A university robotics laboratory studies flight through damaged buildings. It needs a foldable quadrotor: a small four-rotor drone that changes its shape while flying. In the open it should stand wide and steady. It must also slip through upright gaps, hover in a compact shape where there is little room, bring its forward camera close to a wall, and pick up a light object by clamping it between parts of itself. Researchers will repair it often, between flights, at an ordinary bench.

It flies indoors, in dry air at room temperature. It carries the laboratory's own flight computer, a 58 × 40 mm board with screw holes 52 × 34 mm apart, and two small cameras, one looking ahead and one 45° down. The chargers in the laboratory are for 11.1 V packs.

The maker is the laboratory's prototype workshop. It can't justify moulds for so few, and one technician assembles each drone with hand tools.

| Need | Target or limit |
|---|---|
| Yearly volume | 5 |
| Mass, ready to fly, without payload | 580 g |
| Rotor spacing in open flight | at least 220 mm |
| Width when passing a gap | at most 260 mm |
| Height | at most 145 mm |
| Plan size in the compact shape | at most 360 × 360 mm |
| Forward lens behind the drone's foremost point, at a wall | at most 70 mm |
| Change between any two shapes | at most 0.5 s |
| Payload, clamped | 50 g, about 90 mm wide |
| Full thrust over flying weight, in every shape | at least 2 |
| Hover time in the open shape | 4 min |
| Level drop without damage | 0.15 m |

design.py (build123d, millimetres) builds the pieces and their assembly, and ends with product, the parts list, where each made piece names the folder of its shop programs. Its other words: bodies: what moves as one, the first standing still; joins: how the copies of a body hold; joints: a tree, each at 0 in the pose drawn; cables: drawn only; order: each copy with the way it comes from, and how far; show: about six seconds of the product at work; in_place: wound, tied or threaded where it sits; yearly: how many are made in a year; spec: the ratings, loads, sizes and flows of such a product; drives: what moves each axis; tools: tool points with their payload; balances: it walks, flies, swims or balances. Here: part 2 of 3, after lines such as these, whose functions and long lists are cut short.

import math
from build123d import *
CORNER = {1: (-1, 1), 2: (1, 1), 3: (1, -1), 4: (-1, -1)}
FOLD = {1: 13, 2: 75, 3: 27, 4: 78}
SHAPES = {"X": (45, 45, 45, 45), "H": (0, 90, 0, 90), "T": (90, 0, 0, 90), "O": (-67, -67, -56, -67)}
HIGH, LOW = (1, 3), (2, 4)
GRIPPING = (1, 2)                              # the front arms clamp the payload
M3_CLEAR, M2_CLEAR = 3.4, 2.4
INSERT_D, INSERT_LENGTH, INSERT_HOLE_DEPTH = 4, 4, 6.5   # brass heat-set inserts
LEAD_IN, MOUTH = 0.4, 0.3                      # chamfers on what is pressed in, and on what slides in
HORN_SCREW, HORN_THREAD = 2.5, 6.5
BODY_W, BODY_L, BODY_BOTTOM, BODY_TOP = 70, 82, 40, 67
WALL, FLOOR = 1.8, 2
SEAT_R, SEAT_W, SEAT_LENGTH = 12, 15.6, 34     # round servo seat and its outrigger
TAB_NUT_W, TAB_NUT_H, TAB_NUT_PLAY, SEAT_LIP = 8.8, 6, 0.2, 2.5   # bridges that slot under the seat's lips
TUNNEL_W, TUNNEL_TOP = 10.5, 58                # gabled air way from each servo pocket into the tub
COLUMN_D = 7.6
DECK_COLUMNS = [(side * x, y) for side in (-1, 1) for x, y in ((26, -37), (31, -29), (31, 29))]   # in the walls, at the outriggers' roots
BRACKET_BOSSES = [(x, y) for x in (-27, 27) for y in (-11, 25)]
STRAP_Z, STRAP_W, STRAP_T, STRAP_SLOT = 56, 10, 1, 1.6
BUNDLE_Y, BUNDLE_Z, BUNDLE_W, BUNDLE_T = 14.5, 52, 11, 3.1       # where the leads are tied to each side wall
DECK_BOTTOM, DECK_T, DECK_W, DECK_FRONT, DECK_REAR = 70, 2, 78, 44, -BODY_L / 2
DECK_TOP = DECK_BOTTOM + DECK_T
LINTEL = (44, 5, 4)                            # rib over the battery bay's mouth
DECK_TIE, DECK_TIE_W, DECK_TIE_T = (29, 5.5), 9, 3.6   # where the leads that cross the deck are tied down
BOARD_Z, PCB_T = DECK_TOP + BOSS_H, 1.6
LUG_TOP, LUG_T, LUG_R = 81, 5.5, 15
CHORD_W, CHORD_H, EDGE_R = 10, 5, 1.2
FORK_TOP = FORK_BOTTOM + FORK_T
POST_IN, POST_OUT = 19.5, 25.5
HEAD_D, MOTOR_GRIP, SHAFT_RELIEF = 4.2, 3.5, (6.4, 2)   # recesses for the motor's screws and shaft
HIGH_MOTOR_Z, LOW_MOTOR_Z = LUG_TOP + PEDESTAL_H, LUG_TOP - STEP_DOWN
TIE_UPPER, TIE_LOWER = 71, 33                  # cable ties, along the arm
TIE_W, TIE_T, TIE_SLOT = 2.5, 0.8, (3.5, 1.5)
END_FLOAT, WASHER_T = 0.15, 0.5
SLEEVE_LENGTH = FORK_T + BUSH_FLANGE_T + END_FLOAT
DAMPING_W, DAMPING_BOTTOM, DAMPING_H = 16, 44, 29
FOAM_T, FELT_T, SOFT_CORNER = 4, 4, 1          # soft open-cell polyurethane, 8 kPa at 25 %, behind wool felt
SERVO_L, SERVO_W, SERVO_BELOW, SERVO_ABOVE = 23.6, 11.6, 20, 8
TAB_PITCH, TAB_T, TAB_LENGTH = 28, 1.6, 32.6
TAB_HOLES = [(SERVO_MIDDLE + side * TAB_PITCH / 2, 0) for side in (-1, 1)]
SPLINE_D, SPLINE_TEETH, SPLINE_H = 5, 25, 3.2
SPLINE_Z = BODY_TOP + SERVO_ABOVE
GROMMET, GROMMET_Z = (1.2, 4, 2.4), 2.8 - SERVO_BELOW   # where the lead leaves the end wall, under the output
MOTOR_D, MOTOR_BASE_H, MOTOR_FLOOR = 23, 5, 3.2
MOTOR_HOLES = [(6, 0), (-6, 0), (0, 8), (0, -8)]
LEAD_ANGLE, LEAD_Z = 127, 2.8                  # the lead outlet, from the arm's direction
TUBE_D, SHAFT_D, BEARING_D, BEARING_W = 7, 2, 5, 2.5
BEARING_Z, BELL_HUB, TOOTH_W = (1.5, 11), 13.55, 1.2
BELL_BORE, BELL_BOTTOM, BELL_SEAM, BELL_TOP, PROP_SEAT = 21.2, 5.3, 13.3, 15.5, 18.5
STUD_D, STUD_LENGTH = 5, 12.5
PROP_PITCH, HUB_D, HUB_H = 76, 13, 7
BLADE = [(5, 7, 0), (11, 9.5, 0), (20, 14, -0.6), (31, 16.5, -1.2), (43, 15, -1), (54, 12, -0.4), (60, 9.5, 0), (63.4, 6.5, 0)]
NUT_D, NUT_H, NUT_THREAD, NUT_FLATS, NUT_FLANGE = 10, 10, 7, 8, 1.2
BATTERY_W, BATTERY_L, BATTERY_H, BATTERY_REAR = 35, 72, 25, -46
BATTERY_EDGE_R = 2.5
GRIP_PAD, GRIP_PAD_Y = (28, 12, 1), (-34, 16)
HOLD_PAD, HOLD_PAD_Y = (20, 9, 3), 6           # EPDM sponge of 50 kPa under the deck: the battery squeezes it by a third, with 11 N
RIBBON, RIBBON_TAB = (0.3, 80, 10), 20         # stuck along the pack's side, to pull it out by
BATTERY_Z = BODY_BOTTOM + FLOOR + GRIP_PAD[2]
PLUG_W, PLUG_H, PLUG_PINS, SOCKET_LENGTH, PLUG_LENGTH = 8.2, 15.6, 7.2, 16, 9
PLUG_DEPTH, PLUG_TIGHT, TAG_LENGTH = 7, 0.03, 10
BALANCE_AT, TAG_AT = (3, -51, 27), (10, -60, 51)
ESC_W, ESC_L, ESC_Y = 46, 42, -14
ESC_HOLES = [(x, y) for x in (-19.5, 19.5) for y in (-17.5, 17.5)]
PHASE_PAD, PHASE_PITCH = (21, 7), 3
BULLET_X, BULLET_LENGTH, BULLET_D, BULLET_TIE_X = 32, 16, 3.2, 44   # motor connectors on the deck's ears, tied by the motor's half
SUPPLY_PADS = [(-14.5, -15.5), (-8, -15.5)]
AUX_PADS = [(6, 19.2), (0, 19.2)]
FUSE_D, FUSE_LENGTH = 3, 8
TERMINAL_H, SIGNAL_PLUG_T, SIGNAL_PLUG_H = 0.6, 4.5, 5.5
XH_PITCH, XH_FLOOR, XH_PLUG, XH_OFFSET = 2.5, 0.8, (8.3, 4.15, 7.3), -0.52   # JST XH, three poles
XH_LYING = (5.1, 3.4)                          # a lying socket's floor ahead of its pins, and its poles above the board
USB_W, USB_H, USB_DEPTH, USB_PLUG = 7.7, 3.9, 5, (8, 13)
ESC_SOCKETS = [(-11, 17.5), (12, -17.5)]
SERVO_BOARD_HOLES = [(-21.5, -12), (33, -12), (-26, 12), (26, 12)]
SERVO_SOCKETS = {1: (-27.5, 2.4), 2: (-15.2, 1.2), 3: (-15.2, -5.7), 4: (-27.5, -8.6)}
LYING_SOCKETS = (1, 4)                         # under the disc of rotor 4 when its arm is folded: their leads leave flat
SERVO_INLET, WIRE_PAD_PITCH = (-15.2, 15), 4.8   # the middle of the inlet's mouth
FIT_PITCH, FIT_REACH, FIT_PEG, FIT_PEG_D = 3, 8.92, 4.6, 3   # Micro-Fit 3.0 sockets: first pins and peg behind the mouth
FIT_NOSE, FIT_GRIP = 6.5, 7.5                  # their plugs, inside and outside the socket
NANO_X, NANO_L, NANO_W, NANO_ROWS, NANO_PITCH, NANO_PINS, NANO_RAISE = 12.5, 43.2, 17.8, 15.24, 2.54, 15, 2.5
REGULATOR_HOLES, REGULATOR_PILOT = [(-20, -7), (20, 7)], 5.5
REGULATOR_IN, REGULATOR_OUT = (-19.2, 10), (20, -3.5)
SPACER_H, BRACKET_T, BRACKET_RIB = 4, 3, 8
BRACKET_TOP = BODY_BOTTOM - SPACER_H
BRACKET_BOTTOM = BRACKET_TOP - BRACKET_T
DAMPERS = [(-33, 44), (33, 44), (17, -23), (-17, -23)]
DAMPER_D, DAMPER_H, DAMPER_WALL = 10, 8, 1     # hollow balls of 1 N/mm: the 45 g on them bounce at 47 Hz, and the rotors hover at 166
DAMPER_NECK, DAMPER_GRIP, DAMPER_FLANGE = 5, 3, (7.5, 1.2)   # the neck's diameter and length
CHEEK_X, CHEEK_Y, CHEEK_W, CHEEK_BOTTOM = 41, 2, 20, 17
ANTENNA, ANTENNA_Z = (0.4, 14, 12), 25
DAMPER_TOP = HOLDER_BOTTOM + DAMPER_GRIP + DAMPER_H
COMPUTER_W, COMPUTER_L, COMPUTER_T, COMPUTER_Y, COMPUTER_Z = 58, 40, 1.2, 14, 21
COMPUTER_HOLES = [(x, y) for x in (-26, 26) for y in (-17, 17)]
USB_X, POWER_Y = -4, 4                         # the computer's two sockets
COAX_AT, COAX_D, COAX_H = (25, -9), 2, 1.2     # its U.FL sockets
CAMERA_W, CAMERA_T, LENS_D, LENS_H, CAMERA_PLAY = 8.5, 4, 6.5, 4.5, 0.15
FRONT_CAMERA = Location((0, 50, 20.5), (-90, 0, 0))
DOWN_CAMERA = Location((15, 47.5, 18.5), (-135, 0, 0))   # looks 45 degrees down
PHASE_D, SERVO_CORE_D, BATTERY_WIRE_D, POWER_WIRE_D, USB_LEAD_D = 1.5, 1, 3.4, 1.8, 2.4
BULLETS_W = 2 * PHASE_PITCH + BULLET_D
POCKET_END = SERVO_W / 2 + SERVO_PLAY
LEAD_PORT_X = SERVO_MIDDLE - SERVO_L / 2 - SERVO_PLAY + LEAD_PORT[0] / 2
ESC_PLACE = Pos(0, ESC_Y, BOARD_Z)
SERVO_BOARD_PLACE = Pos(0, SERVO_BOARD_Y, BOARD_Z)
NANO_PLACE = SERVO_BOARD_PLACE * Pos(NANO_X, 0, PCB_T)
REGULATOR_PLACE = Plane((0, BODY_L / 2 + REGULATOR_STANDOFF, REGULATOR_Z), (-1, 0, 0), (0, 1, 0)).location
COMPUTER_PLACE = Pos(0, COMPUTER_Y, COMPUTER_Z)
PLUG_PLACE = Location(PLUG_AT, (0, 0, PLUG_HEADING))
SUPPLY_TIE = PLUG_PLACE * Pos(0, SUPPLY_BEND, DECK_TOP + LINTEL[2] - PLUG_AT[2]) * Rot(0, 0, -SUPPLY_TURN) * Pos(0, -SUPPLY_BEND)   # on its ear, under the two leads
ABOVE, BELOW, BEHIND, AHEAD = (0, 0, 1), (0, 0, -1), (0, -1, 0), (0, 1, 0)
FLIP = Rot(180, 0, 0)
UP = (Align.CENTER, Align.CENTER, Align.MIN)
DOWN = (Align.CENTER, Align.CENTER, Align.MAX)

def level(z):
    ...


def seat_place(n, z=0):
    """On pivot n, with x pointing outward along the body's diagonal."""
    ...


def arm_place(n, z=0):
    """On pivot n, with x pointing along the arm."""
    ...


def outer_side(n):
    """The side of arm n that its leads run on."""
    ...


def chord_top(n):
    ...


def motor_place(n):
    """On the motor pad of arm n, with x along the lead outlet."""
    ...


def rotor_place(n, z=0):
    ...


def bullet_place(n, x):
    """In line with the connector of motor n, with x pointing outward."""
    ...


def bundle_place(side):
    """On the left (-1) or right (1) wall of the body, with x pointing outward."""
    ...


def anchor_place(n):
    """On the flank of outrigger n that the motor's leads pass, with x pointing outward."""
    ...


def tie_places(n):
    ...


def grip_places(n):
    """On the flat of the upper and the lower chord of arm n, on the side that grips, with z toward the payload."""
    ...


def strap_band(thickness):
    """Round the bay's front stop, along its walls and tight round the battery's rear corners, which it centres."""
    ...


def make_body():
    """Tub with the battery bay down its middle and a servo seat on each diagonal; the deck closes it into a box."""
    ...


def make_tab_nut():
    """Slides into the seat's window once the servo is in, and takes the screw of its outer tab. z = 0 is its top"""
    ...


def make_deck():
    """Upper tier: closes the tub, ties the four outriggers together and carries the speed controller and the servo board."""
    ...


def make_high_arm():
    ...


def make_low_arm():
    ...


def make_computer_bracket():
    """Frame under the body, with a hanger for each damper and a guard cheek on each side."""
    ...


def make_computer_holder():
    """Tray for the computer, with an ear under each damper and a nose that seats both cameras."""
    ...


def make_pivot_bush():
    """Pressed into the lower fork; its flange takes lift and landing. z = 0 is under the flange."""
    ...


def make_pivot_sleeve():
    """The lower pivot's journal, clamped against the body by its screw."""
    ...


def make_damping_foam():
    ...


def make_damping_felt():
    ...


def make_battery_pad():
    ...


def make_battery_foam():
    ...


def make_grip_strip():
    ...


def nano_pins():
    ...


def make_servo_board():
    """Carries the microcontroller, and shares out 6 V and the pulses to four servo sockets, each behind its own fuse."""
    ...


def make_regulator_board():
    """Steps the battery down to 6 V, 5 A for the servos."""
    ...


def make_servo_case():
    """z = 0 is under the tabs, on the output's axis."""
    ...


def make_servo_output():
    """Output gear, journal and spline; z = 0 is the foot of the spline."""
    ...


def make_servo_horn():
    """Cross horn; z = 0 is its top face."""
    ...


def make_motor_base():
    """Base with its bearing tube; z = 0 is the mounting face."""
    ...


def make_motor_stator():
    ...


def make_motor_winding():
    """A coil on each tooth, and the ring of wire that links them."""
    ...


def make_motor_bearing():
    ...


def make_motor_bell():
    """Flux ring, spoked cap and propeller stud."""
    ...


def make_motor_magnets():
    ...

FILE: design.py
def make_motor_shaft():
    """With its retaining ring under the lower bearing."""
    with BuildPart() as shaft:
        Cylinder(SHAFT_D / 2, PROP_SEAT - 0.5, align=UP)
        with Locations((0, 0, BEARING_Z[0] - 0.05)):
            Cylinder(2, 0.5, align=DOWN)
    return shaft.part


def make_propeller_cw():
    """Three twisted blades that lift when they turn clockwise, seen from above. z = 0 is under the hub."""
    with BuildPart() as blade:
        for radius, chord, sweep in BLADE:
            twist = min(math.degrees(math.atan(PROP_PITCH / (math.tau * radius))), 30)
            thick = 2.4 - 1.6 * radius / BLADE[-1][0]
            with BuildSketch(Plane.YZ.offset(radius)):
                with Locations(Location((-sweep, HUB_H / 2, 0), (0, 0, -twist))):
                    with BuildLine(mode=Mode.PRIVATE) as foil:
                        ThreePointArc((-chord / 2, 0), (0, thick), (chord / 2, 0))
                        Line((chord / 2, 0), (-chord / 2, 0))
                    add(Face(foil.wire()))
        loft()
    with BuildPart() as prop:
        Cylinder(HUB_D / 2, HUB_H, align=UP)
        with PolarLocations(0, 3):
            add(blade.part)
        Hole(STUD_D / 2 + 0.03)
    return prop.part


def make_propeller_ccw():
    with BuildPart() as prop:
        add(make_propeller_cw())
        mirror(about=Plane.XZ, mode=Mode.REPLACE)
    return prop.part


def make_spinner_nut():
    """Flange, hexagon and dome."""
    corner, shoulder = NUT_FLATS / math.sqrt(3), 3.2
    with BuildPart() as nut:
        with BuildSketch(Plane.XZ):
            with BuildLine():
                Polyline((0, NUT_H), (0, NUT_THREAD), (STUD_D / 2, NUT_THREAD), (STUD_D / 2, 0), (NUT_D / 2, 0), (NUT_D / 2, NUT_FLANGE),
                         (corner - 0.1, NUT_FLANGE), (corner - 0.1, shoulder - 0.4), (NUT_FLATS / 2 - 0.1, shoulder))
                flank = RadiusArc((NUT_FLATS / 2 - 0.1, shoulder), (2.4, NUT_H - 1.5), -16)
                RadiusArc(flank @ 1, (0, NUT_H), -2.7)
            make_face()
        revolve()
        with BuildSketch(level(NUT_FLANGE)):
            Circle(NUT_D)
            RegularPolygon(corner, 6, mode=Mode.SUBTRACT)
        extrude(amount=shoulder, mode=Mode.SUBTRACT)
        with Locations((0, 0, NUT_THREAD + 1)):  # for a tommy bar
            Cylinder(0.6, NUT_D, rotation=(90, 0, 0), mode=Mode.SUBTRACT)
    return nut.part


# ---------------------------------------------------------------- bought: electrics
def make_battery():
    with BuildPart() as battery:
        Box(BATTERY_W, BATTERY_L, BATTERY_H, align=(Align.CENTER, Align.MIN, Align.MIN))
        fillet(battery.edges(), BATTERY_EDGE_R)
    return battery.part


def make_battery_strap():
    """Draws the battery against its stop; it opens across the battery's rear end, where a hand reaches it."""
    with BuildPart() as strap:
        with BuildSketch():
            add(strap_band(STRAP_T))
        extrude(amount=STRAP_W)
    return strap.part


def make_pull_ribbon():
    """x = 0 is its sticky face, y = 0 the end of its tab, where it is doubled."""
    with BuildPart() as ribbon:
        Box(*RIBBON, align=(Align.MAX, Align.MIN, Align.CENTER))
        Box(2 * RIBBON[0], RIBBON_TAB, RIBBON[2], align=(Align.MAX, Align.MIN, Align.CENTER))
    return ribbon.part


def plug_section(inset):
    """The keyed outline of an XT60, standing on edge."""
    with BuildSketch() as section:
        Rectangle(PLUG_W - 2 * inset, PLUG_H - 2 * inset)
        chamfer(section.vertices().group_by(Axis.Y)[-1], 2.6 - inset / 2)
    return section.sketch


def make_battery_socket():
    with BuildPart() as socket:
        with BuildSketch(Plane.YZ):
            add(plug_section(0))
        extrude(amount=SOCKET_LENGTH)
        with BuildSketch(Plane.YZ.offset(SOCKET_LENGTH)):
            add(plug_section(0.8))
        extrude(amount=-PLUG_DEPTH, mode=Mode.SUBTRACT)
    return socket.part


def make_battery_plug():
    with BuildPart() as plug:
        with BuildSketch(Plane.YZ):
            add(plug_section(0))
        extrude(amount=PLUG_LENGTH)
        with BuildSketch(Plane.YZ):
            add(plug_section(0.8 - PLUG_TIGHT / 2))
        extrude(amount=-PLUG_DEPTH)
        with Locations((PLUG_LENGTH / 2, 0, 0)), GridLocations(2, PLUG_W, 3, 2):  # finger grips
            Box(1, 0.8, 8, mode=Mode.SUBTRACT)
    return plug.part


def make_balance_plug():
    """JST XH, four poles; z = 0 is where the wires enter."""
    with BuildPart() as plug:
        Box(12.3, 4.1, 7.5, align=DOWN)
        with Locations((0, 2.3, -1)), GridLocations(7.5, 0, 2, 1):
            Box(1, 0.8, 6, align=DOWN)
    return plug.part


def make_servo_plug():
    """JST XH, three poles; z = 0 is its face, and the poles lie along x."""
    with BuildPart() as plug:
        with Locations((0, XH_OFFSET)):
            Box(*XH_PLUG, align=UP)
            with Locations((0, 0, XH_PLUG[2])):
                Box(XH_PLUG[0] + 1.4, XH_PLUG[1], 0.9, align=DOWN)
        with GridLocations(XH_PITCH, 0, 3, 1):
            Box(0.8, 0.8, XH_PLUG[2] - 1, align=UP, mode=Mode.SUBTRACT)
    return plug.part


def power_plug(wide, high, latch):
    """Micro-Fit 3.0 with two poles along x; z = 0 is the socket's mouth. latch: the side that its thumb latch is on."""
    with BuildPart() as plug:
        Box(wide, high, FIT_GRIP, align=UP)
        with GridLocations(FIT_PITCH, 0, 2, 1):
            Box(FIT_PITCH - 0.4, FIT_PITCH - 0.4, FIT_NOSE, align=DOWN)
        chamfer(plug.edges().group_by(Axis.Z)[0], MOUTH)
        with Locations((latch[0] * wide / 2, latch[1] * high / 2, 1)):
            Box(2.6, 2.6, FIT_GRIP - 2, align=UP)
    return plug.part


def make_regulator_plug():
    """Two rows, so that the battery's voltage doesn't fit the servo board."""
    return power_plug(8.3, 3.9, (1, 0))


def make_inlet_plug():
    return power_plug(6.9, 4, (0, -1))


def make_fuse():
    """Axial fuse in its sleeve, along x from its first cap."""
    with BuildPart() as fuse:
        with BuildSketch(Plane.YZ):
            Circle(FUSE_D / 2)
        extrude(amount=FUSE_LENGTH)
        fillet(fuse.edges().filter_by(GeomType.CIRCLE), 0.6)
    return fuse.part


def phase_pads(n):
    """The three pads of motor n on the speed controller."""
    return [(CORNER[n][0] * PHASE_PAD[0], CORNER[n][1] * PHASE_PAD[1] + k * PHASE_PITCH) for k in (-1, 0, 1)]


def make_speed_controller():
    with BuildPart() as esc:
        with BuildSketch():
            RectangleRounded(ESC_W, ESC_L, 3)
            with Locations(*ESC_HOLES):
                Circle(M2_CLEAR / 2, mode=Mode.SUBTRACT)
        extrude(amount=PCB_T)
        with Locations((0, 0, PCB_T)):
            with GridLocations(28, 14, 2, 2), GridLocations(4.2, 4.2, 2, 3):  # six transistors a motor
                Box(3.3, 3.3, 1, align=UP)
            Box(8, 8, 1.2, align=UP)
            with Locations((0, 13)):
                Box(7, 7, 3, align=UP)
            with Locations((0, -10)), GridLocations(4, 0, 4, 1):
                Box(2.5, 3.2, 2.2, align=UP)
    return esc.part


def make_controller_terminals():
    with BuildPart() as terminals:
        with Locations(*[pad for n in CORNER for pad in phase_pads(n)], *AUX_PADS):
            Box(3, 2.2, TERMINAL_H, align=UP)
        with Locations(*SUPPLY_PADS):
            Box(4.5, 4.5, TERMINAL_H, align=UP)
    return terminals.part


def make_signal_plug():
    with BuildPart() as plug:
        Box(8, SIGNAL_PLUG_T, SIGNAL_PLUG_H - 1.5, align=UP)
        Box(6.4, 3, SIGNAL_PLUG_H, align=UP)
    return plug.part


def make_microcontroller():
    """Module on two rows of headers, with its mini USB socket toward +x."""
    top = NANO_RAISE + PCB_T
    with BuildPart() as nano:
        with GridLocations(0, NANO_ROWS, 1, 2):
            Box(NANO_PINS * NANO_PITCH, NANO_PITCH, NANO_RAISE, align=UP)
        with Locations((0, 0, NANO_RAISE)):
            Box(NANO_L, NANO_W, PCB_T, align=UP)
        with Locations((0, 0, top)):
            with nano_pins():
                Box(0.9, 0.9, 1, align=UP)
            with Locations((3, 0)):
                Box(7, 7, 1, rotation=(0, 0, 45), align=UP)
            with Locations((-7, 0)):
                Box(3.5, 6, 1.5, align=UP)
                Cylinder(1, 2.3, align=UP)
            with Locations((-14, 0)), GridLocations(0, 2.4, 1, 4):
                Box(2, 1.2, 0.7, align=UP)
    return nano.part


def make_usb_socket():
    """x = 0 is its mouth."""
    with BuildPart() as socket:
        Box(8, USB_W, USB_H, align=(Align.MAX, Align.CENTER, Align.MIN))
        with Locations((0, 0, USB_H / 2)):
            Box(USB_DEPTH, USB_W - 0.8, USB_H - 0.8, align=(Align.MAX, Align.CENTER, Align.CENTER), mode=Mode.SUBTRACT)
    return socket.part


def make_usb_plug():
    """Angled plug; its lead leaves toward -y."""
    with BuildPart() as plug:
        with Locations((0, 0, USB_H / 2)):
            with Locations((0.5, 0)):
                Box(USB_PLUG[0], USB_PLUG[1], 6, align=(Align.MIN, Align.CENTER, Align.CENTER))
            fillet(plug.edges().filter_by(Axis.Y), 1.5)
            with Locations((1, 0)):
                Box(USB_DEPTH + 1, USB_W - 0.8 + PLUG_TIGHT, USB_H - 0.8 + PLUG_TIGHT, align=(Align.MAX, Align.CENTER, Align.CENTER))
    return plug.part


def make_computer():
    with BuildPart() as computer:
        with BuildSketch():
            RectangleRounded(COMPUTER_W, COMPUTER_L, 2)
            with Locations(*COMPUTER_HOLES):
                Circle(M2_CLEAR / 2, mode=Mode.SUBTRACT)
        extrude(amount=COMPUTER_T)
        Box(36, 26, 1.5, align=DOWN)  # radio and inertial unit under their shield
        with Locations((0, 0, COMPUTER_T)):
            Box(30, 24, 2, align=UP)  # processor and memory
            with Locations((0, 0, 2)), GridLocations(4, 0, 8, 1):
                Box(1.2, 24, 5, align=UP)
            with Locations(*[(camera.position.X, COMPUTER_L / 2 - 3) for camera in (FRONT_CAMERA, DOWN_CAMERA)]):
                Box(8, 3, 1.2, align=UP)
            with Locations((0, COAX_AT[1])), GridLocations(2 * COAX_AT[0], 0, 2, 1):
                Cylinder(COAX_D / 2, COAX_H, align=UP)
    return computer.part


def make_camera():
    """Looks along z; z = 0 is the shoulder behind its lens."""
    with BuildPart() as camera:
        Box(CAMERA_W, CAMERA_W, CAMERA_T, align=DOWN)
        Cylinder(LENS_D / 2, LENS_H, align=UP)
        with Locations((0, 0, LENS_H)):
            CounterSinkHole(1.2, 2.2, 1.2, 100)
    return camera.part


def make_antenna():
    with BuildPart() as antenna:
        Box(*ANTENNA, align=(Align.MAX, Align.CENTER, Align.CENTER))
    return antenna.part


def make_antenna_plug():
    """U.FL; z = 0 is the top of its socket, and its lead leaves along x."""
    with BuildPart() as plug:
        with Locations((0, 0, -0.8)):
            Cylinder(COAX_D / 2 + 0.4, 2, align=UP)
        with Locations((0, 0, 0.6)):
            Box(4, 1.6, 1.2, align=(Align.MIN, Align.CENTER, Align.CENTER))
        Cylinder((COAX_D - PLUG_TIGHT) / 2, COAX_H, align=DOWN, mode=Mode.SUBTRACT)
    return plug.part


# ---------------------------------------------------------------- bought: small parts
def make_damper():
    """Hollow ball with a neck and a flange at each end, which is pulled through its hole; z = 0 is its middle."""
    neck, bore, seat, ball = DAMPER_NECK / 2, DAMPER_NECK / 2 - DAMPER_WALL, DAMPER_H / 2, DAMPER_D / 2
    flange, lip, end = DAMPER_FLANGE[0] / 2, seat + DAMPER_GRIP, seat + DAMPER_GRIP + DAMPER_FLANGE[1]
    with BuildPart() as damper:
        with BuildSketch(Plane.XZ):
            with BuildLine():
                ThreePointArc((neck + 0.5, -seat), (ball, 0), (neck + 0.5, seat))
                ThreePointArc((bore, -seat), (ball - DAMPER_WALL, 0), (bore, seat))
                for way in (-1, 1):
                    Polyline([(r, way * z) for r, z in ((neck + 0.5, seat), (neck, seat), (neck, lip), (flange, lip), (flange, lip + 0.4), (neck, end), (bore, end), (bore, seat))])
            make_face()
        revolve()
    return damper.part


def tie_band(wide, high):
    """A cable tie along x, drawn tight round a bundle so wide and high, with its head on top."""
    with BuildPart() as tie:
        with BuildSketch(Plane.YZ):
            RectangleRounded(wide + 2 * TIE_T, high + 2 * TIE_T, 1.2)
            Rectangle(wide, high, mode=Mode.SUBTRACT)
        extrude(amount=TIE_W / 2, both=True)
        with Locations((0, 0, (high + TIE_T) / 2)):
            Box(4, 4, 3, align=UP)
    return tie.part


def make_cable_tie():
    """Round a chord and the three leads beside it."""
    wide = CHORD_W - TIE_T + PHASE_D + 0.3
    with BuildPart() as tie:
        with Locations(Location((0, (wide - CHORD_W) / 2 + TIE_T, 0), (-90, 0, 0))):
            add(tie_band(CHORD_H, wide))
    return tie.part


def make_motor_connector():
    """Three sleeved bullet connectors side by side, along x."""
    with BuildPart() as connector:
        with BuildSketch(Plane.YZ):
            with GridLocations(PHASE_PITCH, 0, 3, 1):
                Circle(BULLET_D / 2)
        extrude(amount=BULLET_LENGTH)
    return connector.part


def make_connector_tie():
    """Round a motor connector and its ear; z = 0 is the connector's middle."""
    with BuildPart() as tie:
        with Locations((0, 0, -DECK_T / 2)):
            add(tie_band(BULLETS_W, BULLET_D + DECK_T))
    return tie.part


def make_deck_tie():
    """Round the leads that cross the deck, and through it; z = 0 is the deck's top."""
    with BuildPart() as tie:
        with Locations((0, 0, (DECK_TIE_T - DECK_T) / 2)):
            add(tie_band(DECK_TIE_W, DECK_TIE_T + DECK_T))
    return tie.part


def make_supply_tie():
    """Round the battery socket's two leads and their ear; z = 0 is the ear's top."""
    ear = DECK_T + LINTEL[2]
    with BuildPart() as tie:
        with Locations((0, 0, BATTERY_WIRE_D - ear / 2)):
            add(tie_band(BATTERY_WIRE_D, ear + 2 * BATTERY_WIRE_D))
    return tie.part


def wall_tie(wide, high, wall):
    """Round upright leads and through the wall behind them, whose face is at x = 0."""
    with BuildPart() as tie:
        with Locations(Location(((high - wall) / 2, 0, 0), (0, 90, 0))):
            add(tie_band(wide, high + wall))
    return tie.part


def make_bundle_tie():
    return wall_tie(BUNDLE_W, BUNDLE_T, WALL)


def make_anchor_tie():
    return wall_tie(3 * PHASE_D, PHASE_D, (SEAT_W - TUNNEL_W) / 2)


def make_lead_tag():
    """Sleeve round the two battery leads, along z."""
    with BuildPart() as tag:
        with BuildSketch():
            SlotOverall(2 * BATTERY_WIRE_D + 2, BATTERY_WIRE_D + 1.6)
            SlotOverall(2 * BATTERY_WIRE_D + 0.6, BATTERY_WIRE_D + 0.2, mode=Mode.SUBTRACT)
        extrude(amount=TAG_LENGTH / 2, both=True)
    return tag.part


def make_ring(bore, outside, height, align=UP):
    with BuildPart() as part:
        Cylinder(outside / 2, height, align=align)
        Hole(bore / 2)
    return part.part


def make_screw(d, length, head_d, head_h, crown, key=None):
    """Round head with a hexagon socket of that key, or else a cross recess."""
    with BuildPart() as part:
        Cylinder(head_d / 2, head_h, align=UP)
        fillet(part.edges().group_by(Axis.Z)[-1], crown)
        Cylinder(d / 2, length, align=DOWN)
        with BuildSketch(level(head_h)):
            if key:
                RegularPolygon(key / 2, 6, major_radius=False)
            else:
                Rectangle(d, d / 4)
                Rectangle(d / 4, d)
        extrude(amount=-0.6 * head_h, mode=Mode.SUBTRACT)
    return part.part


def pad_place(n, x):
    """Upright across arm n at x, with z toward the pivot."""
    return arm_place(n) * Plane((x, 0, DAMPING_BOTTOM + DAMPING_H / 2), (0, -1, 0), (-1, 0, 0)).location


def servo_plug_place(n):
    """The face of the plug of servo n in its socket, with z along its lead."""
    socket = SERVO_BOARD_PLACE * Pos(*SERVO_SOCKETS[n], PCB_T)
    if n in LYING_SOCKETS:
        return socket * Plane((-XH_LYING[0], 0, XH_LYING[1]), BEHIND, (-1, 0, 0)).location
    return socket * Pos(0, 0, XH_FLOOR)


def coax_place(side):
    """On the computer's left (-1) or right (1) antenna socket, with x pointing outward."""
    return COMPUTER_PLACE * Location((side * COAX_AT[0], COAX_AT[1], COMPUTER_T + COAX_H), (0, 0, 90 - 90 * side))


INLET_PLUG = SERVO_BOARD_PLACE * Plane((*SERVO_INLET, PCB_T + 2.2), (1, 0, 0), AHEAD).location
REGULATOR_PLUG = REGULATOR_PLACE * Plane((*REGULATOR_IN, PCB_T + 4.3), ABOVE, AHEAD).location
FUSE_PLACE = ESC_PLACE * Pos(*AUX_PADS[0], PCB_T + TERMINAL_H + FUSE_D / 2)
SLEEVE_Z = BODY_BOTTOM - SLEEVE_LENGTH
NANO_USB = NANO_PLACE * Pos(NANO_L / 2 + 1, 0, NANO_RAISE + PCB_T)
COMPUTER_USB = COMPUTER_PLACE * Location((USB_X, -COMPUTER_L / 2 - 1, COMPUTER_T), (0, 0, -90))
TAG_PLACE = Plane(TAG_AT, AHEAD, (-1, 0, 0)).location
COMPUTER_POWER = COMPUTER_PLACE * Plane((5 - COMPUTER_W / 2, POWER_Y, COMPUTER_T + SIGNAL_PLUG_T / 2), (0, 1, 0), (-1, 0, 0)).location

if __name__ == "__main__":
    high_arm, low_arm = make_high_arm(), make_low_arm()
    bush, sleeve, foam, felt = make_pivot_bush(), make_pivot_sleeve(), make_damping_foam(), make_damping_felt()
    servo_case, servo_output, servo_horn = make_servo_case(), make_servo_output(), make_servo_horn()
    base, stator, winding, bearing = make_motor_base(), make_motor_stator(), make_motor_winding(), make_motor_bearing()
    bell, magnets, shaft = make_motor_bell(), make_motor_magnets(), make_motor_shaft()
    prop_cw, prop_ccw, nut = make_propeller_cw(), make_propeller_ccw(), make_spinner_nut()
    damper, camera, antenna, tie = make_damper(), make_camera(), make_antenna(), make_cable_tie()
    usb_socket, usb_plug, signal_plug = make_usb_socket(), make_usb_plug(), make_signal_plug()
    connector, servo_plug, antenna_plug = make_motor_connector(), make_servo_plug(), make_antenna_plug()
    connector_tie, bundle_tie, anchor_tie, deck_tie = make_connector_tie(), make_bundle_tie(), make_anchor_tie(), make_deck_tie()
    insert, washer, spacer = make_ring(3, INSERT_D, INSERT_LENGTH, DOWN), make_ring(3.2, 7, WASHER_T), make_ring(3.2, 7, SPACER_H)
    small_screw, servo_screw, horn_screw = make_screw(2.2, 6.5, 4.2, 1.8, 0.8), make_screw(2.2, 9.5, 4.2, 1.8, 0.8), make_screw(HORN_SCREW, 8, 5, 2.1, 1)
    pivot_screw, bracket_screw, short_screw = make_screw(3, 12, 5.6, 2.4, 1.2), make_screw(3, 12, 5.7, 1.65, 1.3, 2), make_screw(3, 6, 5.7, 1.65, 1.3, 2)
    battery_pad, grip_strip, tab_nut = make_battery_pad(), make_grip_strip(), make_tab_nut()
    motor_screw = make_screw(2, 6, 3.8, 2, 0.2, 1.5)
    assembly = Compound(children=[
        Location() * make_body(),  # Body-1
        Location() * make_deck(),  # Deck-1
        Location() * make_computer_bracket(),  # Computer bracket-1
        Location() * make_computer_holder(),  # Computer holder-1
        *[arm_place(n) * high_arm for n in HIGH],  # High arm
        *[arm_place(n) * low_arm for n in LOW],  # Low arm
        *[arm_place(n, FORK_TOP) * bush for n in CORNER],  # Pivot bush
        *[seat_place(n, SLEEVE_Z) * sleeve for n in CORNER],  # Pivot sleeve
        *[seat_place(n, SLEEVE_Z) * FLIP * washer for n in CORNER],  # Pivot washer
        *[seat_place(n, SLEEVE_Z - WASHER_T) * FLIP * pivot_screw for n in CORNER],  # Pivot screw
        *[pad_place(n, POST_IN) * foam for n in CORNER],  # Damping foam
        *[pad_place(n, POST_IN - FOAM_T) * felt for n in CORNER],  # Damping felt
        *[place * grip_strip for n in GRIPPING for place in grip_places(n)],  # Grip strip
        *[seat_place(n, BODY_TOP) * servo_case for n in CORNER],  # Servo case
        *[arm_place(n, SPLINE_Z) * servo_output for n in CORNER],  # Servo output
        *[arm_place(n, LUG_TOP) * servo_horn for n in CORNER],  # Servo horn
        *[arm_place(n, LUG_TOP) * horn_screw for n in CORNER],  # Horn screw
        *[seat_place(n, BODY_TOP + TAB_T) * Pos(*hole) * servo_screw for n in CORNER for hole in TAB_HOLES],  # Servo screw
        *[seat_place(n, BODY_TOP - SEAT_LIP) * tab_nut for n in CORNER],  # Tab nut
        *[motor_place(n) * base for n in CORNER],  # Motor base
        *[motor_place(n) * stator for n in CORNER],  # Motor stator
        *[motor_place(n) * winding for n in CORNER],  # Motor winding
        *[motor_place(n) * Pos(0, 0, z) * bearing for n in CORNER for z in BEARING_Z],  # Motor bearing
        *[rotor_place(n) * bell for n in HIGH],  # Left-hand motor bell
        *[rotor_place(n) * bell for n in LOW],  # Motor bell
        *[rotor_place(n) * magnets for n in CORNER],  # Motor magnets
        *[rotor_place(n) * shaft for n in CORNER],  # Motor shaft
        *[motor_place(n) * Pos(*hole, -MOTOR_GRIP) * FLIP * motor_screw for n in CORNER for hole in MOTOR_HOLES],  # Motor screw
        *[rotor_place(n, PROP_SEAT) * prop_cw for n in HIGH],  # Propeller CW
        *[rotor_place(n, PROP_SEAT) * prop_ccw for n in LOW],  # Propeller CCW
        *[rotor_place(n, PROP_SEAT + HUB_H) * nut for n in HIGH],  # Black spinner nut
        *[rotor_place(n, PROP_SEAT + HUB_H) * nut for n in LOW],  # Bright spinner nut
        *[place * tie for n in CORNER for place in tie_places(n)],  # Cable tie
        *[bullet_place(n, BULLET_X) * connector for n in CORNER],  # Motor connector
        *[bullet_place(n, BULLET_TIE_X) * connector_tie for n in CORNER],  # Connector tie
        *[bundle_place(side) * bundle_tie for side in (-1, 1)],  # Bundle tie
        *[anchor_place(n) * anchor_tie for n in CORNER],  # Anchor tie
        *[Pos(side * DECK_TIE[0], DECK_TIE[1], DECK_TOP) * deck_tie for side in (-1, 1)],  # Deck tie
        SUPPLY_TIE * make_supply_tie(),  # Supply tie-1
        *[seat_place(n, BODY_BOTTOM) * FLIP * insert for n in CORNER],  # Insert
        *[Pos(*p, BODY_BOTTOM) * FLIP * insert for p in BRACKET_BOSSES],  # Insert
        *[Pos(*p, DECK_BOTTOM) * insert for p in DECK_COLUMNS],  # Insert
        *[Pos(*p, DECK_TOP) * short_screw for p in DECK_COLUMNS],  # Deck screw
        *[Pos(*p, BRACKET_TOP) * spacer for p in BRACKET_BOSSES],  # Spacer
        *[Pos(*p, BRACKET_BOTTOM) * FLIP * bracket_screw for p in BRACKET_BOSSES],  # Bracket screw
        *[Pos(*p, DAMPER_TOP - DAMPER_H / 2) * damper for p in DAMPERS],  # Damper
        *[Rot(0, 0, turn) * Pos(CHEEK_X, side * CHEEK_Y, ANTENNA_Z) * antenna for side, turn in ((1, 0), (-1, 180))],  # Antenna
        COMPUTER_PLACE * make_computer(),  # Computer-1
        *[coax_place(side) * antenna_plug for side in (1, -1)],  # Antenna plug
        *[place * camera for place in (FRONT_CAMERA, DOWN_CAMERA)],  # Camera
        ESC_PLACE * make_speed_controller(),  # Speed controller-1
        ESC_PLACE * Pos(0, 0, PCB_T) * make_controller_terminals(),  # Controller terminals-1
        FUSE_PLACE * make_fuse(),  # Fuse-1
        *[ESC_PLACE * Pos(*p, PCB_T) * signal_plug for p in ESC_SOCKETS],  # Signal plug
        COMPUTER_POWER * signal_plug,  # Signal plug-3
        SERVO_BOARD_PLACE * make_servo_board(),  # Servo board-1
        *[servo_plug_place(n) * servo_plug for n in CORNER],  # Servo plug
        NANO_PLACE * make_microcontroller(),  # Microcontroller-1
        *[place * usb_socket for place in (NANO_USB, COMPUTER_USB)],  # USB socket
        *[place * usb_plug for place in (NANO_USB, COMPUTER_USB)],  # USB plug
        REGULATOR_PLACE * make_regulator_board(),  # Regulator board-1
        REGULATOR_PLUG * make_regulator_plug(),  # Regulator plug-1
        INLET_PLUG * make_inlet_plug(),  # Inlet plug-1
        *[ESC_PLACE * Pos(*p, PCB_T) * small_screw for p in ESC_HOLES],  # Board screw
        *[SERVO_BOARD_PLACE * Pos(*p, PCB_T) * small_screw for p in SERVO_BOARD_HOLES],  # Board screw
        *[REGULATOR_PLACE * Pos(*p, PCB_T) * small_screw for p in REGULATOR_HOLES],  # Board screw
        *[COMPUTER_PLACE * Pos(*p, COMPUTER_T) * small_screw for p in COMPUTER_HOLES],  # Board screw
        *[Pos(0, y, BODY_BOTTOM + FLOOR) * battery_pad for y in GRIP_PAD_Y],  # Battery pad
        Pos(0, HOLD_PAD_Y, DECK_BOTTOM) * FLIP * make_battery_foam(),  # Battery foam-1
        Pos(0, BATTERY_REAR, BATTERY_Z) * make_battery(),  # Battery-1
        Pos(-BATTERY_W / 2, BATTERY_REAR - RIBBON_TAB, BATTERY_Z + BATTERY_EDGE_R + RIBBON[2] / 2) * make_pull_ribbon(),  # Pull ribbon-1
        Pos(0, 0, STRAP_Z) * make_battery_strap(),  # Battery strap-1
        PLUG_PLACE * make_battery_socket(),  # Battery socket-1
        PLUG_PLACE * Pos(SOCKET_LENGTH, 0, 0) * make_battery_plug(),  # Battery plug-1
        TAG_PLACE * make_lead_tag(),  # Lead tag-1
        Pos(*BALANCE_AT) * make_balance_plug(),  # Balance plug-1
    ])


# ---------------------------------------------------------------- leads
def on(body, place, point, way, across=None):
    """A point of a lead on that body, its direction and the way its cores lie, all in the frame of place."""
    return body, (place * Pos(*point)).position, way_of(place, way), across and way_of(place, across)


def way_of(place, way=(1, 0, 0)):
    return (place * Pos(*way)).position - place.position


def via(*points):
    """Points on the frame that a lead passes on a smooth curve."""
    return [("frame", Vector(p), None, None) for p in points]


def tied(side, y, way=ABOVE, across=(1, 0, 0)):
    """A point of a lead inside the tie on a side wall, y ahead of the tie's middle."""
    return on("frame", Pos(side * (BODY_W + BUNDLE_T) / 2, BUNDLE_Y + y, BUNDLE_Z), (0, 0, 0), way, across)


def decked(side, y, z, way, across=AHEAD):
    """A point of a lead inside the tie on the deck's left (-1) or right (1), y ahead of the tie's middle and z above the deck."""
    return on("frame", Pos(side * DECK_TIE[0], DECK_TIE[1] + y, DECK_TOP + z), (0, 0, 0), (way, 0, 0), across)

def lead(d, colours, points, pitch=None):
    """Cores side by side, one for each colour; pitch gives their distance at the two ends."""
    steps = [(b[1] - a[1]).normalized() for a, b in zip(points, points[1:])]
    smooth = [a + b for a, b in zip([steps[0], *steps], [*steps, steps[-1]])]
    pitches = [(pitch or (d, d))[0], *[d] * (len(points) - 2), (pitch or (d, d))[1]]
    side, rows = Vector(0.1, 0.2, 1), []
    for k, ((body, spot, way, across), guess, apart) in enumerate(zip(points, smooth, pitches)):
        if across:  # the lesser twist, except where coloured cores end on their poles
            free = len(set(colours)) == 1 or 0 < k < len(points) - 1
            side = -across if free and across.dot(side) < 0 else across
        way = (way or guess).normalized()
        side = (side - way * side.dot(way)).normalized()
        rows.append((body, spot, way, side * apart))
    middle = (len(colours) - 1) / 2
    return [{"d": d, "finish": f"{colour} rubber", "through": [[body, spot + side * (k - middle), way] for body, spot, way, side in rows]}
            for k, colour in enumerate(colours)]


def motor_leads(n):
    """From the motor down the outer side of the arm, through two ties, over a free loop past the pivot to the tie on the outrigger,
    up to the connector and on to the controller. The loop is too short to reach a propeller."""
    arm, side, (sx, sy) = f"arm {n}", outer_side(n), CORNER[n]
    beside = CHORD_W / 2 + PHASE_D / 2 + 0.15
    upper, lower = tie_places(n)
    on_arm, on_seat = LOOPS[side]
    loop = [on(arm, motor_place(n), (MOTOR_D / 2 - 1, 0, LEAD_Z), (1, 0, 0), AHEAD),
            (arm, (arm_place(n) * Pos(TIE_UPPER + 11, side * 11.5, (chord_top(n) + motor_place(n).position.Z) / 2)).position, None, None),
            on(arm, upper, (0, beside, 0), (-side, 0, 0), ABOVE),
            on(arm, lower, (0, beside, 0), (-side, 0, 0), ABOVE),
            *[(arm, (arm_place(n) * Pos(*p)).position, None, None) for p in on_arm],
            *via(*[(seat_place(n) * Pos(*p)).position for p in on_seat]),
            on("frame", anchor_place(n), (PHASE_D / 2, 0, 0), ABOVE, AHEAD), *via(*[(sx * x, y, z) for x, y, z in RISERS[sy]]),
            on("frame", bullet_place(n, BULLET_X), (BULLET_LENGTH, 0, 0), (-1, 0, 0), AHEAD)]
    link = [on("frame", bullet_place(n, BULLET_X), (0, 0, 0), (-1, 0, 0.3), AHEAD),
            on("frame", ESC_PLACE, (*phase_pads(n)[1], PCB_T + TERMINAL_H + PHASE_D / 2), (-sx, 0, 0), AHEAD)]
    return lead(PHASE_D, ["black"] * 3, loop, (PHASE_D, PHASE_PITCH)) + lead(PHASE_D, ["black"] * 3, link, (PHASE_PITCH, PHASE_PITCH))


def servo_lead(n):
    """Out of the servo's end, round the pivot's boss, down through the floor, round a slack loop, up through the tie on the body's side and into its socket."""
    below, y, above = SERVO_WAYS[n]
    seat, exit_x, exit_z, bend = seat_place(n), SERVO_W / 2 + GROMMET[0], BODY_TOP + GROMMET_Z, 3 * SERVO_CORE_D
    channel = (COLUMN_D / 2 + POCKET_END) / 2, BODY_BOTTOM + FLOOR + 2
    return lead(SERVO_CORE_D, ["#4a2a18", "#c8281e", "#e89a1c"],
                [on("frame", seat, (exit_x, 0, exit_z), (1, 0, 0), AHEAD), on("frame", seat, (exit_x + bend, 0, exit_z - bend), BELOW, AHEAD),
                 on("frame", seat, (POCKET_END - 0.5, 2.8, channel[1] - 1.2), (-1, 0.7, 0)), on("frame", seat, (0, *channel), (-1, 0, 0), ABOVE),
                 on("frame", seat, (-8, 4, channel[1]), (-1, -0.3, 0)), on("frame", seat, (LEAD_PORT_X, 0, BODY_BOTTOM), (0, -0.4, -1), AHEAD),
                 *via(*below), tied(CORNER[n][0], y), *above,
                 on("frame", servo_plug_place(n), (0, 0, XH_PLUG[2]), BELOW, (1, 0, 0))], (SERVO_CORE_D, XH_PITCH))


def battery_leads():
    """Battery to plug through the marker sleeve, and socket to the controller through the tie that takes its pull. The loop stays inside the swing of arm 3."""
    wire, out = BATTERY_WIRE_D, []
    for colour, sign, apex, pad in zip(RED_BLACK, (-1, 1), LEAD_APEX, SUPPLY_PADS):
        pin = sign * PLUG_PINS / 2
        out += lead(wire, [colour], [on("frame", Pos(2 * sign - 11, BATTERY_REAR, STRAP_Z - 2), (0, 0, 0), (0.2, -1, -0.1)),
                                     *[on("frame", TAG_PLACE, (sign * wire / 2, 0, end * TAG_LENGTH / 2), BELOW) for end in (1, -1)],
                                     on("frame", Pos(*apex), (0, 0, 0), ABOVE),
                                     on("frame", PLUG_PLACE, (SOCKET_LENGTH + PLUG_LENGTH, 0, pin), (-1, 0, 0))])
        held = on("frame", SUPPLY_TIE, (0, 0, wire + sign * wire / 2), (-1, 0, 0))
        bow = Edge.make_tangent_arc(held[1], held[2], (ESC_PLACE * Pos(*pad, PCB_T + TERMINAL_H + wire / 2)).position)
        out += lead(wire, [colour], [on("frame", PLUG_PLACE, (0, 0, pin), (-1, 0, -0.2 * sign)), *[("frame", bow @ t, bow % t, None) for t in (0, 0.5, 1)]])
    return out


def regulator_feed():
    """From the fuse and the minus pad through the deck's right tie, along the deck's edge and down to the regulator."""
    wire, out = POWER_WIRE_D, []
    starts = (on("frame", FUSE_PLACE, (FUSE_LENGTH, 0, 0), (1, 0.4, 0)), on("frame", ESC_PLACE, (*AUX_PADS[1], PCB_T + TERMINAL_H + wire / 2), (1, 1, 0)))
    for colour, start, up in zip(RED_BLACK, starts, (1, 0)):
        way = [(37.5, 10, 72.9), (40.5, 19, 73), (39, 30, 73.5), (34, 41, 76), (26 - up, 48 + 2.5 * (1 - up), 80 - up)]
        out += lead(wire, [colour], [start, *via((20, 9.2, 76 + up * wire)), decked(1, 3.5, wire / 2 + up * wire, 1), *via(*[(x, y, z + up * wire) for x, y, z in way]),
                                     on("frame", REGULATOR_PLUG, ((0.5 - up) * FIT_PITCH, 0, FIT_GRIP), BELOW)])
    return out


def antenna_lead(side):
    """With a slack loop, so that it doesn't bridge the dampers, and the holder can be let down by 25."""
    return lead(1, ["#3a3a3e"], [on("frame", Pos(side * (CHEEK_X - ANTENNA[0] - 0.5), CHEEK_Y - ANTENNA[1] / 2 + 1, ANTENNA_Z + 3), (0, 0, 0), BEHIND),
                                 *via(*[(side * x, y, z) for x, y, z in ((38, -12, 27), (36, -13, 19), (37, -4, 13), (37, 3, 18))]),
                                 on("frame", coax_place(side), (4, 0, 0.6), (-1, 0, 0))])


LEAD_APEX = [(27.5, -58, 63.5), (30.5, -54, 67)]
# The free loop of a high (1) and of a low (-1) arm: points on the arm, then points on the seat
LOOPS = {1: ([(22, 14, 38), (13, 27, 42)], [(-14, 29, 43), (-22, 17, 40)]), -1: ([(19, -10, 30)], [(-2, -15, 21), (-19, -13, 27)])}
# From the tie on a front (1) and on a rear (-1) outrigger to the connector, on the right side
RISERS = {1: [(47, 21, 61), (55, 4, 68)], -1: [(46, -27, 58), (55, -22, 66)]}
# Each servo lead: points below its tie, its place in the tie, and points above
SERVO_WAYS = {1: ([(-47, 38, 32), (-58, 36, 30), (-66, 34, 42), (-58, 30, 52), (-49, 22, 46), (-41, 19, 41)], 4.5, via((-41.5, 21, 67), (-45, 26.5, 75.5))),
              2: ([(41, 37, 33), (41, 29, 29), (40, 21, 36)], 2,
                  [*via((42, 12, 64), (44, 4, 70), (39, 2.5, 74.2)), decked(1, -3, 1.5, -1), *via((23, 5.5, 78), (18, 11.5, 81), (4, 13.5, 81), (-4, 19, 86), (-11, 25.5, 89))]),
              3: ([(42, -39, 33), (47, -33, 22), (49, -21, 29), (45, -8, 40), (40, 7, 42)], -2,
                  [*via((41, 9, 63), (43, 3, 69), (38.5, 2.5, 73.2)), decked(1, -3, 0.5, -1), *via((23, 5, 77), (17, 11.5, 80), (2, 13, 80), (-5, 13.5, 84), (-11.5, 16.5, 89))]),
              4: ([(-43, -38, 34), (-44, -31, 24), (-45, -21, 32), (-39, -8, 42), (-37.5, 11, 41.5)], 2.5, via((-41, 17, 66), (-44.5, 17.4, 75)))}
RED_BLACK = ["#d42a1c", "black"]

# Supply rails
#   11.1 V, 3S battery, 63 A: XT60 and 14 AWG leads to the speed controller. Pulling this plug cuts every drive; there is no stop button, the computer disarms.
#     The pack has no cut-out and these leads no fuse, as either would drop the craft. The controller limits each motor's current and reports
#     the voltage; at 10.2 V the computer lights the lamp on the servo board and lands.
#   11.1 V, 3 A to the regulator: 5 A fuse on the controller's plus pad, 18 AWG leads, Micro-Fit plug.
#   6 V, 5 A: regulator board, which limits it to 7 A; 18 AWG leads and a Micro-Fit plug to the servo board, with a 2 A fuse for each servo.
#   5 V, 3 A: the controller's outlet; four-core lead (1.2 A), with the serial link, to the computer, which feeds its cameras and, by USB, the microcontroller.
# Motors 1 to 4 (4 A in hover, 12 A for seconds, sensorless, no brake): one controller channel each, three 20 AWG leads through a bullet connector.
#   Each loses about 9 W in hover, which its propeller's wash carries off.
# Servos 1 to 4 (1.2 A stalled, own potentiometer): sockets J2 to J5 of the servo board, three-core leads; the angles come from the computer by USB.
#   The servo board refuses angles that bring neighbouring rotors nearer than 85 mm.
# Cameras: flat leads to the computer. Antennas: coaxial leads to the computer. The inertial unit is on the computer's board.
cables = [
    *[core for n in CORNER for core in motor_leads(n) + servo_lead(n)],
    *battery_leads(),
    *lead(SERVO_CORE_D, ["#c9c7cc"] * 4, [("frame", Vector(3, BATTERY_REAR, 46), Vector(0, -1, -0.5), Vector(1, 0, 0)),
                                         ("frame", Vector(BALANCE_AT), Vector(BELOW), None)], (2.5, 2.5)),
    *regulator_feed(),
    *lead(POWER_WIRE_D, RED_BLACK, [on("frame", REGULATOR_PLACE, (*REGULATOR_OUT, PCB_T), ABOVE, BEHIND), *via((-20, 54.5, 59), (-17, 56.5, 70)),
                                    on("frame", INLET_PLUG, (0, 0, FIT_GRIP), BELOW, (1, 0, 0))], (WIRE_PAD_PITCH, FIT_PITCH)),
    *lead(SERVO_CORE_D, [*RED_BLACK, "white", "#4b3c96"], [on("frame", ESC_PLACE, (*ESC_SOCKETS[0], PCB_T + SIGNAL_PLUG_H), ABOVE, (0, 1, 0)),
                                                          *via((-15.5, 3.5, 85.5), (-22.5, 3.5, 80)), decked(-1, -2, 1, -1), *via((-41.5, 3.5, 70.5), (-37.5, 9, 63)),
                                                          tied(-1, -0.6, BELOW, AHEAD), *via((-42, 16, 39), (-42, 18, 28)),
                                                          on("frame", COMPUTER_POWER, (0, 0, SIGNAL_PLUG_H), BELOW, (1, 0, 0))]),
    *lead(USB_LEAD_D, ["black"], [on("frame", COMPUTER_USB, (USB_PLUG[0] / 2, -USB_PLUG[1] / 2, USB_H / 2), (0, -1, 0)),
                                  *via((-30, -17, 21), (-47, -13, 12), (-58, 2, 16), (-52, 10, 33)), tied(-1, -4.1), *via((-41.5, 10.4, 61), (-43, 10, 64), (-42, 9.3, 71), (-36.5, 8.6, 74.3)),
                                  decked(-1, 3, USB_LEAD_D / 2, 1), *via((-18, 9, 73.6), (16, 9, 73.6)), decked(1, 1, USB_LEAD_D / 2, 1), *via((38, 8.5, 77)),
                                  on("frame", NANO_USB, (USB_PLUG[0] / 2, -USB_PLUG[1] / 2, USB_H / 2), (0, 1, 0))]),
    *[core for camera in (FRONT_CAMERA, DOWN_CAMERA) for core in
      lead(0.3, ["#b06a1c"], [on("frame", camera, (0, 0, -CAMERA_T), BELOW),
                              on("frame", COMPUTER_PLACE, (camera.position.X, COMPUTER_L / 2 - 1.5, COMPUTER_T + 0.6), BEHIND)])],
    *antenna_lead(-1), *antenna_lead(1),
]


def copies(name, *numbers):
    return [f"{name}-{k}" for k in numbers]


def grip_strips(n):
    return copies("Grip strip", 2 * n - 1, 2 * n) if n in GRIPPING else []


def of_arm(n):
    """Arm, propeller, nut and motor screws at corner n."""
    k = (n + 1) // 2
    arm, prop, nut = ("High arm", "Propeller CW", "Black spinner nut") if n in HIGH else ("Low arm", "Propeller CCW", "Bright spinner nut")
    return f"{arm}-{k}", f"{prop}-{k}", f"{nut}-{k}", copies("Motor screw", *range(4 * n - 3, 4 * n + 1))


def motor_fixed(n):
    return [f"Motor base-{n}", f"Motor stator-{n}", f"Motor winding-{n}", *copies("Motor bearing", 2 * n - 1, 2 * n)]


def motor_turning(n):
    bell = "Left-hand motor bell" if n in HIGH else "Motor bell"
    return [f"{bell}-{(n + 1) // 2}", f"Motor magnets-{n}", f"Motor shaft-{n}"]


def put(names, way, travel):
    return {"put": [names] if isinstance(names, str) else names, "from": way, "travel": travel}


def arm_steps(n):
    arm, prop, nut, screws = of_arm(n)
    outward = way_of(arm_place(n))
    return [{"group": f"arm {n}", "steps": [{"put": [arm]}, put(f"Pivot bush-{n}", ABOVE, 8), put(f"Damping foam-{n}", -outward, 35), put(f"Damping felt-{n}", -outward, 35),
                                            *[put(strip, way_of(grip_places(n)[0], ABOVE), 10) for strip in grip_strips(n)],
                                            put(motor_fixed(n) + motor_turning(n), ABOVE, 20), put(screws, BELOW, HIGH_MOTOR_Z)]},
            put(f"@arm {n}", outward, 40), put(f"Pivot sleeve-{n}", BELOW, 15), put(f"Pivot washer-{n}", BELOW, 10), put(f"Pivot screw-{n}", BELOW, 20),
            put(f"Servo horn-{n}", ABOVE, 15), put(f"Horn screw-{n}", ABOVE, 15)]


def fold_to(shape, turns):
    move = {f"fold {n}": angle - FOLD[n] for n, angle in zip(CORNER, SHAPES[shape])}
    move |= {f"rotor {n}": 360 * turns * (-1 if n in HIGH else 1) for n in CORNER}
    return {"move": move, "seconds": 1}


def thread(male, d, pitch, start, end):
    return {"male": male, "d": d, "pitch": pitch, "from": start, "to": end}


FOLDS_AFTER = {1: {"after": {"fold 2": -FOLD[2]}}}
BODY_TIES, DECK_TIES = copies("Bundle tie", 1, 2) + copies("Anchor tie", *CORNER), copies("Deck tie", 1, 2) + ["Supply tie-1"]
IVORY = "#f1eedd plastic"
MOTOR = "brushless outrunner motor 1806, 2300 rpm/V, 11.1 V 12 A, sold in pairs of one left-hand and one right-hand stud"
SERVO = "digital metal-gear micro servo 6 V, 0.30 N m, 170 deg"
ESC = "four-channel speed controller 11.1 V 4 x 20 A with 5 V 3 A outlet"
# The clockwise rotors 1 and 3 have left-hand studs and nuts, so that all four tighten in running
NUT_THREAD_LINE = thread(False, STUD_D, 0.8, (0, 0, 0), (0, 0, NUT_THREAD))
STUD_THREAD_LINE = thread(True, STUD_D, 0.8, (0, 0, PROP_SEAT + HUB_H - 2), (0, 0, PROP_SEAT + STUD_LENGTH))
BELL = {"bought": MOTOR, "finish": "#1b1c20 paint", "material": "aluminium 6061-T6", "grams": 5}
SPINNER = {"material": "aluminium 6061-T6", "grams": 0.8}
TIE = {"finish": "black plastic", "material": "PA6", "grams": 0.1}

product = {
    "name": "Foldable quadrotor",
    "yearly": 5,
    "pieces": {
        "Body": {"folder": "body", "material": "ABS", "finish": IVORY},
        "Deck": {"folder": "deck", "material": "ABS", "finish": IVORY},
        "Computer bracket": {"folder": "computer_bracket", "material": "ABS", "finish": IVORY},
        "Computer holder": {"folder": "computer_holder", "material": "ABS", "finish": "#26272b plastic"},
        "High arm": {"folder": "high_arm", "material": "ABS", "finish": IVORY},
        "Low arm": {"folder": "low_arm", "material": "ABS", "finish": IVORY},
        "Tab nut": {"folder": "tab_nut", "material": "ABS", "finish": IVORY},
        "Pivot bush": {"folder": "pivot_bush", "material": "acetal (POM)", "finish": "white plastic"},
        "Pivot sleeve": {"folder": "pivot_sleeve", "material": "stainless steel 303", "finish": "stainless steel"},
        "Damping foam": {"folder": "damping_foam", "material": "foam", "finish": "#cfcdd0 foam"},
        "Damping felt": {"folder": "damping_felt", "material": "felt", "finish": "#56688f felt"},
        "Battery pad": {"folder": "battery_pad", "material": "rubber", "finish": "black rubber"},
        "Battery foam": {"folder": "battery_foam", "material": "foam", "finish": "black foam"},
        "Grip strip": {"folder": "grip_strip", "material": "rubber", "finish": "black rubber"},
        "Servo board": {"folder": "servo_board", "material": "FR4", "finish": "#a8702e plastic"},
        "Regulator board": {"folder": "regulator_board", "material": "FR4", "finish": "black plastic"},
        "Servo case": {"bought": SERVO, "finish": "#17181d plastic", "material": "PA6", "grams": 11.2},
        "Servo output": {"bought": SERVO, "finish": "brass", "material": "brass C360", "grams": 1.5,
                         "threads": [thread(False, HORN_SCREW, 0.45, (0, 0, SPLINE_H), (0, 0, SPLINE_H - HORN_THREAD))]},
        "Servo horn": {"bought": "servo cross horn, 25 teeth", "finish": "#f6f4ec plastic", "material": "PA6", "grams": 0.4},
        "Motor base": {"bought": MOTOR, "finish": "#c8201e paint", "material": "aluminium 6061-T6", "grams": 2.8,
                       "threads": [thread(False, 2, 0.4, (*hole, 0), (*hole, MOTOR_FLOOR)) for hole in MOTOR_HOLES]},
        "Motor stator": {"bought": MOTOR, "finish": "steel", "material": "electrical steel M270-35A", "grams": 4.6},
        "Motor winding": {"bought": MOTOR, "finish": "copper", "material": "copper", "grams": 3.2},
        "Motor bearing": {"bought": MOTOR, "finish": "steel", "material": "bearing steel 100Cr6", "grams": 0.2},
        "Motor bell": BELL | {"threads": [STUD_THREAD_LINE]},
        "Left-hand motor bell": BELL | {"threads": [STUD_THREAD_LINE | {"left": True}]},
        "Motor magnets": {"bought": MOTOR, "finish": "nickel", "material": "sintered steel", "grams": 2.6},
        "Motor shaft": {"bought": MOTOR, "finish": "steel", "material": "stainless steel 420", "grams": 0.4},
        "Propeller CW": {"bought": "three-blade propeller 5 x 3 inch, clockwise", "finish": "#141416 plastic", "material": "PC", "grams": 3.8},
        "Propeller CCW": {"bought": "three-blade propeller 5 x 3 inch, anticlockwise", "finish": "#141416 plastic", "material": "PC", "grams": 3.8},
        "Black spinner nut": SPINNER | {"bought": "spinner nut M5, left-hand", "finish": "#1b1c20 paint", "threads": [NUT_THREAD_LINE | {"left": True}]},
        "Bright spinner nut": SPINNER | {"bought": "spinner nut M5, right-hand", "finish": "aluminium", "threads": [NUT_THREAD_LINE]},
        "Computer": {"bought": "flight computer 5 V 6 W, quad core, with inertial unit and radio", "finish": "#15181f plastic", "material": "FR4", "grams": 26},
        "Camera": {"bought": "camera module with flat lead", "finish": "black plastic", "material": "PC", "grams": 1},
        "Antenna": {"bought": "self-adhesive patch antenna 2.4 GHz with 50 mm lead", "finish": "black plastic", "material": "FR4", "grams": 0.4},
        "Antenna plug": {"bought": "U.FL plug", "finish": "brass", "material": "brass C260", "grams": 0.05},
        "Speed controller": {"bought": ESC, "finish": "#1a2230 plastic", "material": "FR4", "grams": 14},
        "Controller terminals": {"bought": ESC, "finish": "brass", "material": "brass C260", "grams": 0.6},
        "Motor connector": {"bought": "three-pole bullet connector 2 mm 20 A, sleeved", "finish": "#c41e3c rubber", "material": "PVC", "grams": 1.2},
        "Fuse": {"bought": "axial fuse 5 A 125 V, sleeved", "finish": "#c41e3c rubber", "material": "PVC", "grams": 0.3},
        **{name: TIE | {"bought": "cable tie 2.5 x 60"} for name in ("Connector tie", "Bundle tie", "Anchor tie", "Deck tie", "Supply tie")},
        "Lead tag": {"bought": "marker sleeve 8 x 10", "finish": "white plastic", "material": "PVC", "grams": 0.2},
        "Signal plug": {"bought": "four-pole plug and socket, pitch 1.5, 2.5 A", "finish": "#ece6d2 plastic", "material": "PA6", "grams": 0.3},
        "Microcontroller": {"bought": "Arduino Nano microcontroller module", "finish": "#0f6e7c plastic", "material": "FR4", "grams": 6},
        "USB socket": {"bought": "mini USB socket", "finish": "nickel", "material": "brass C260", "grams": 0.6},
        "USB plug": {"bought": "angled mini USB plug", "finish": "black plastic", "material": "PVC", "grams": 2},
        "Battery": {"bought": "lithium polymer battery 3S 11.1 V 1400 mAh 45C", "finish": "#14152b plastic", "material": "PVC", "grams": 128},
        "Battery strap": {"bought": "hook-and-loop strap 10 x 270", "finish": "black fabric", "material": "fabric", "grams": 1.5},
        "Pull ribbon": {"bought": "self-adhesive cloth tape 10 x 100", "finish": "black fabric", "material": "fabric", "grams": 0.3},
        "Battery socket": {"bought": "XT60 socket 60 A", "finish": "#e8a810 plastic", "material": "PA6", "grams": 3.4},
        "Battery plug": {"bought": "XT60 plug 60 A", "finish": "#e8a810 plastic", "material": "PA6", "grams": 3.4},
        "Servo plug": {"bought": "JST XH plug, three poles, 3 A", "finish": "#ece6d2 plastic", "material": "PA6", "grams": 0.3},
        "Regulator plug": {"bought": "Micro-Fit 3.0 plug, two poles in two rows, 8.5 A", "finish": "black plastic", "material": "PA6", "grams": 0.5},
        "Inlet plug": {"bought": "Micro-Fit 3.0 plug, two poles in one row, 8.5 A", "finish": "black plastic", "material": "PA6", "grams": 0.5},
        "Balance plug": {"bought": "JST XH plug, four poles", "finish": "white plastic", "material": "PA6", "grams": 0.4},
        "Damper": {"bought": "hollow ball damper 10 x 8, silicone 30 Shore A, 1 N/mm", "finish": "#1c2f7a rubber", "material": "silicone", "grams": 0.4},
        "Cable tie": TIE | {"bought": "cable tie 2.5 x 100"},
        "Spacer": {"bought": "nylon spacer 3.2 x 7 x 4", "finish": "black plastic", "material": "PA6", "grams": 0.15},
        "Insert": {"bought": "INSERT M3x4"},
        "Pivot washer": {"bought": "ISO7089 M3"},
        # The machine screws carry a nylon locking patch, as liquid threadlocker would craze the ABS; the names can't say so
        "Pivot screw": {"bought": "ISO7045 M3x12"},
        "Horn screw": {"bought": "ISO7045 M2.5x8", "finish": "blackened steel"},
        "Servo screw": {"bought": "TAPPING 2.2x9.5"},
        "Board screw": {"bought": "TAPPING 2.2x6.5"},
        "Motor screw": {"bought": "ISO4762 M2x6"},
        "Deck screw": {"bought": "ISO7380 M3x6"},
        "Bracket screw": {"bought": "ISO7380 M3x12"},
    },
    "bodies": {
        "frame": ["Body-1"],
        **{f"arm {n}": [of_arm(n)[0], *of_arm(n)[3], *motor_fixed(n), *copies("Cable tie", 2 * n - 1, 2 * n), *grip_strips(n),
                        *[f"{name}-{n}" for name in ("Pivot bush", "Damping foam", "Damping felt", "Servo output", "Servo horn", "Horn screw")]] for n in CORNER},
        **{f"rotor {n}": [*motor_turning(n), *of_arm(n)[1:3]] for n in CORNER},
    },
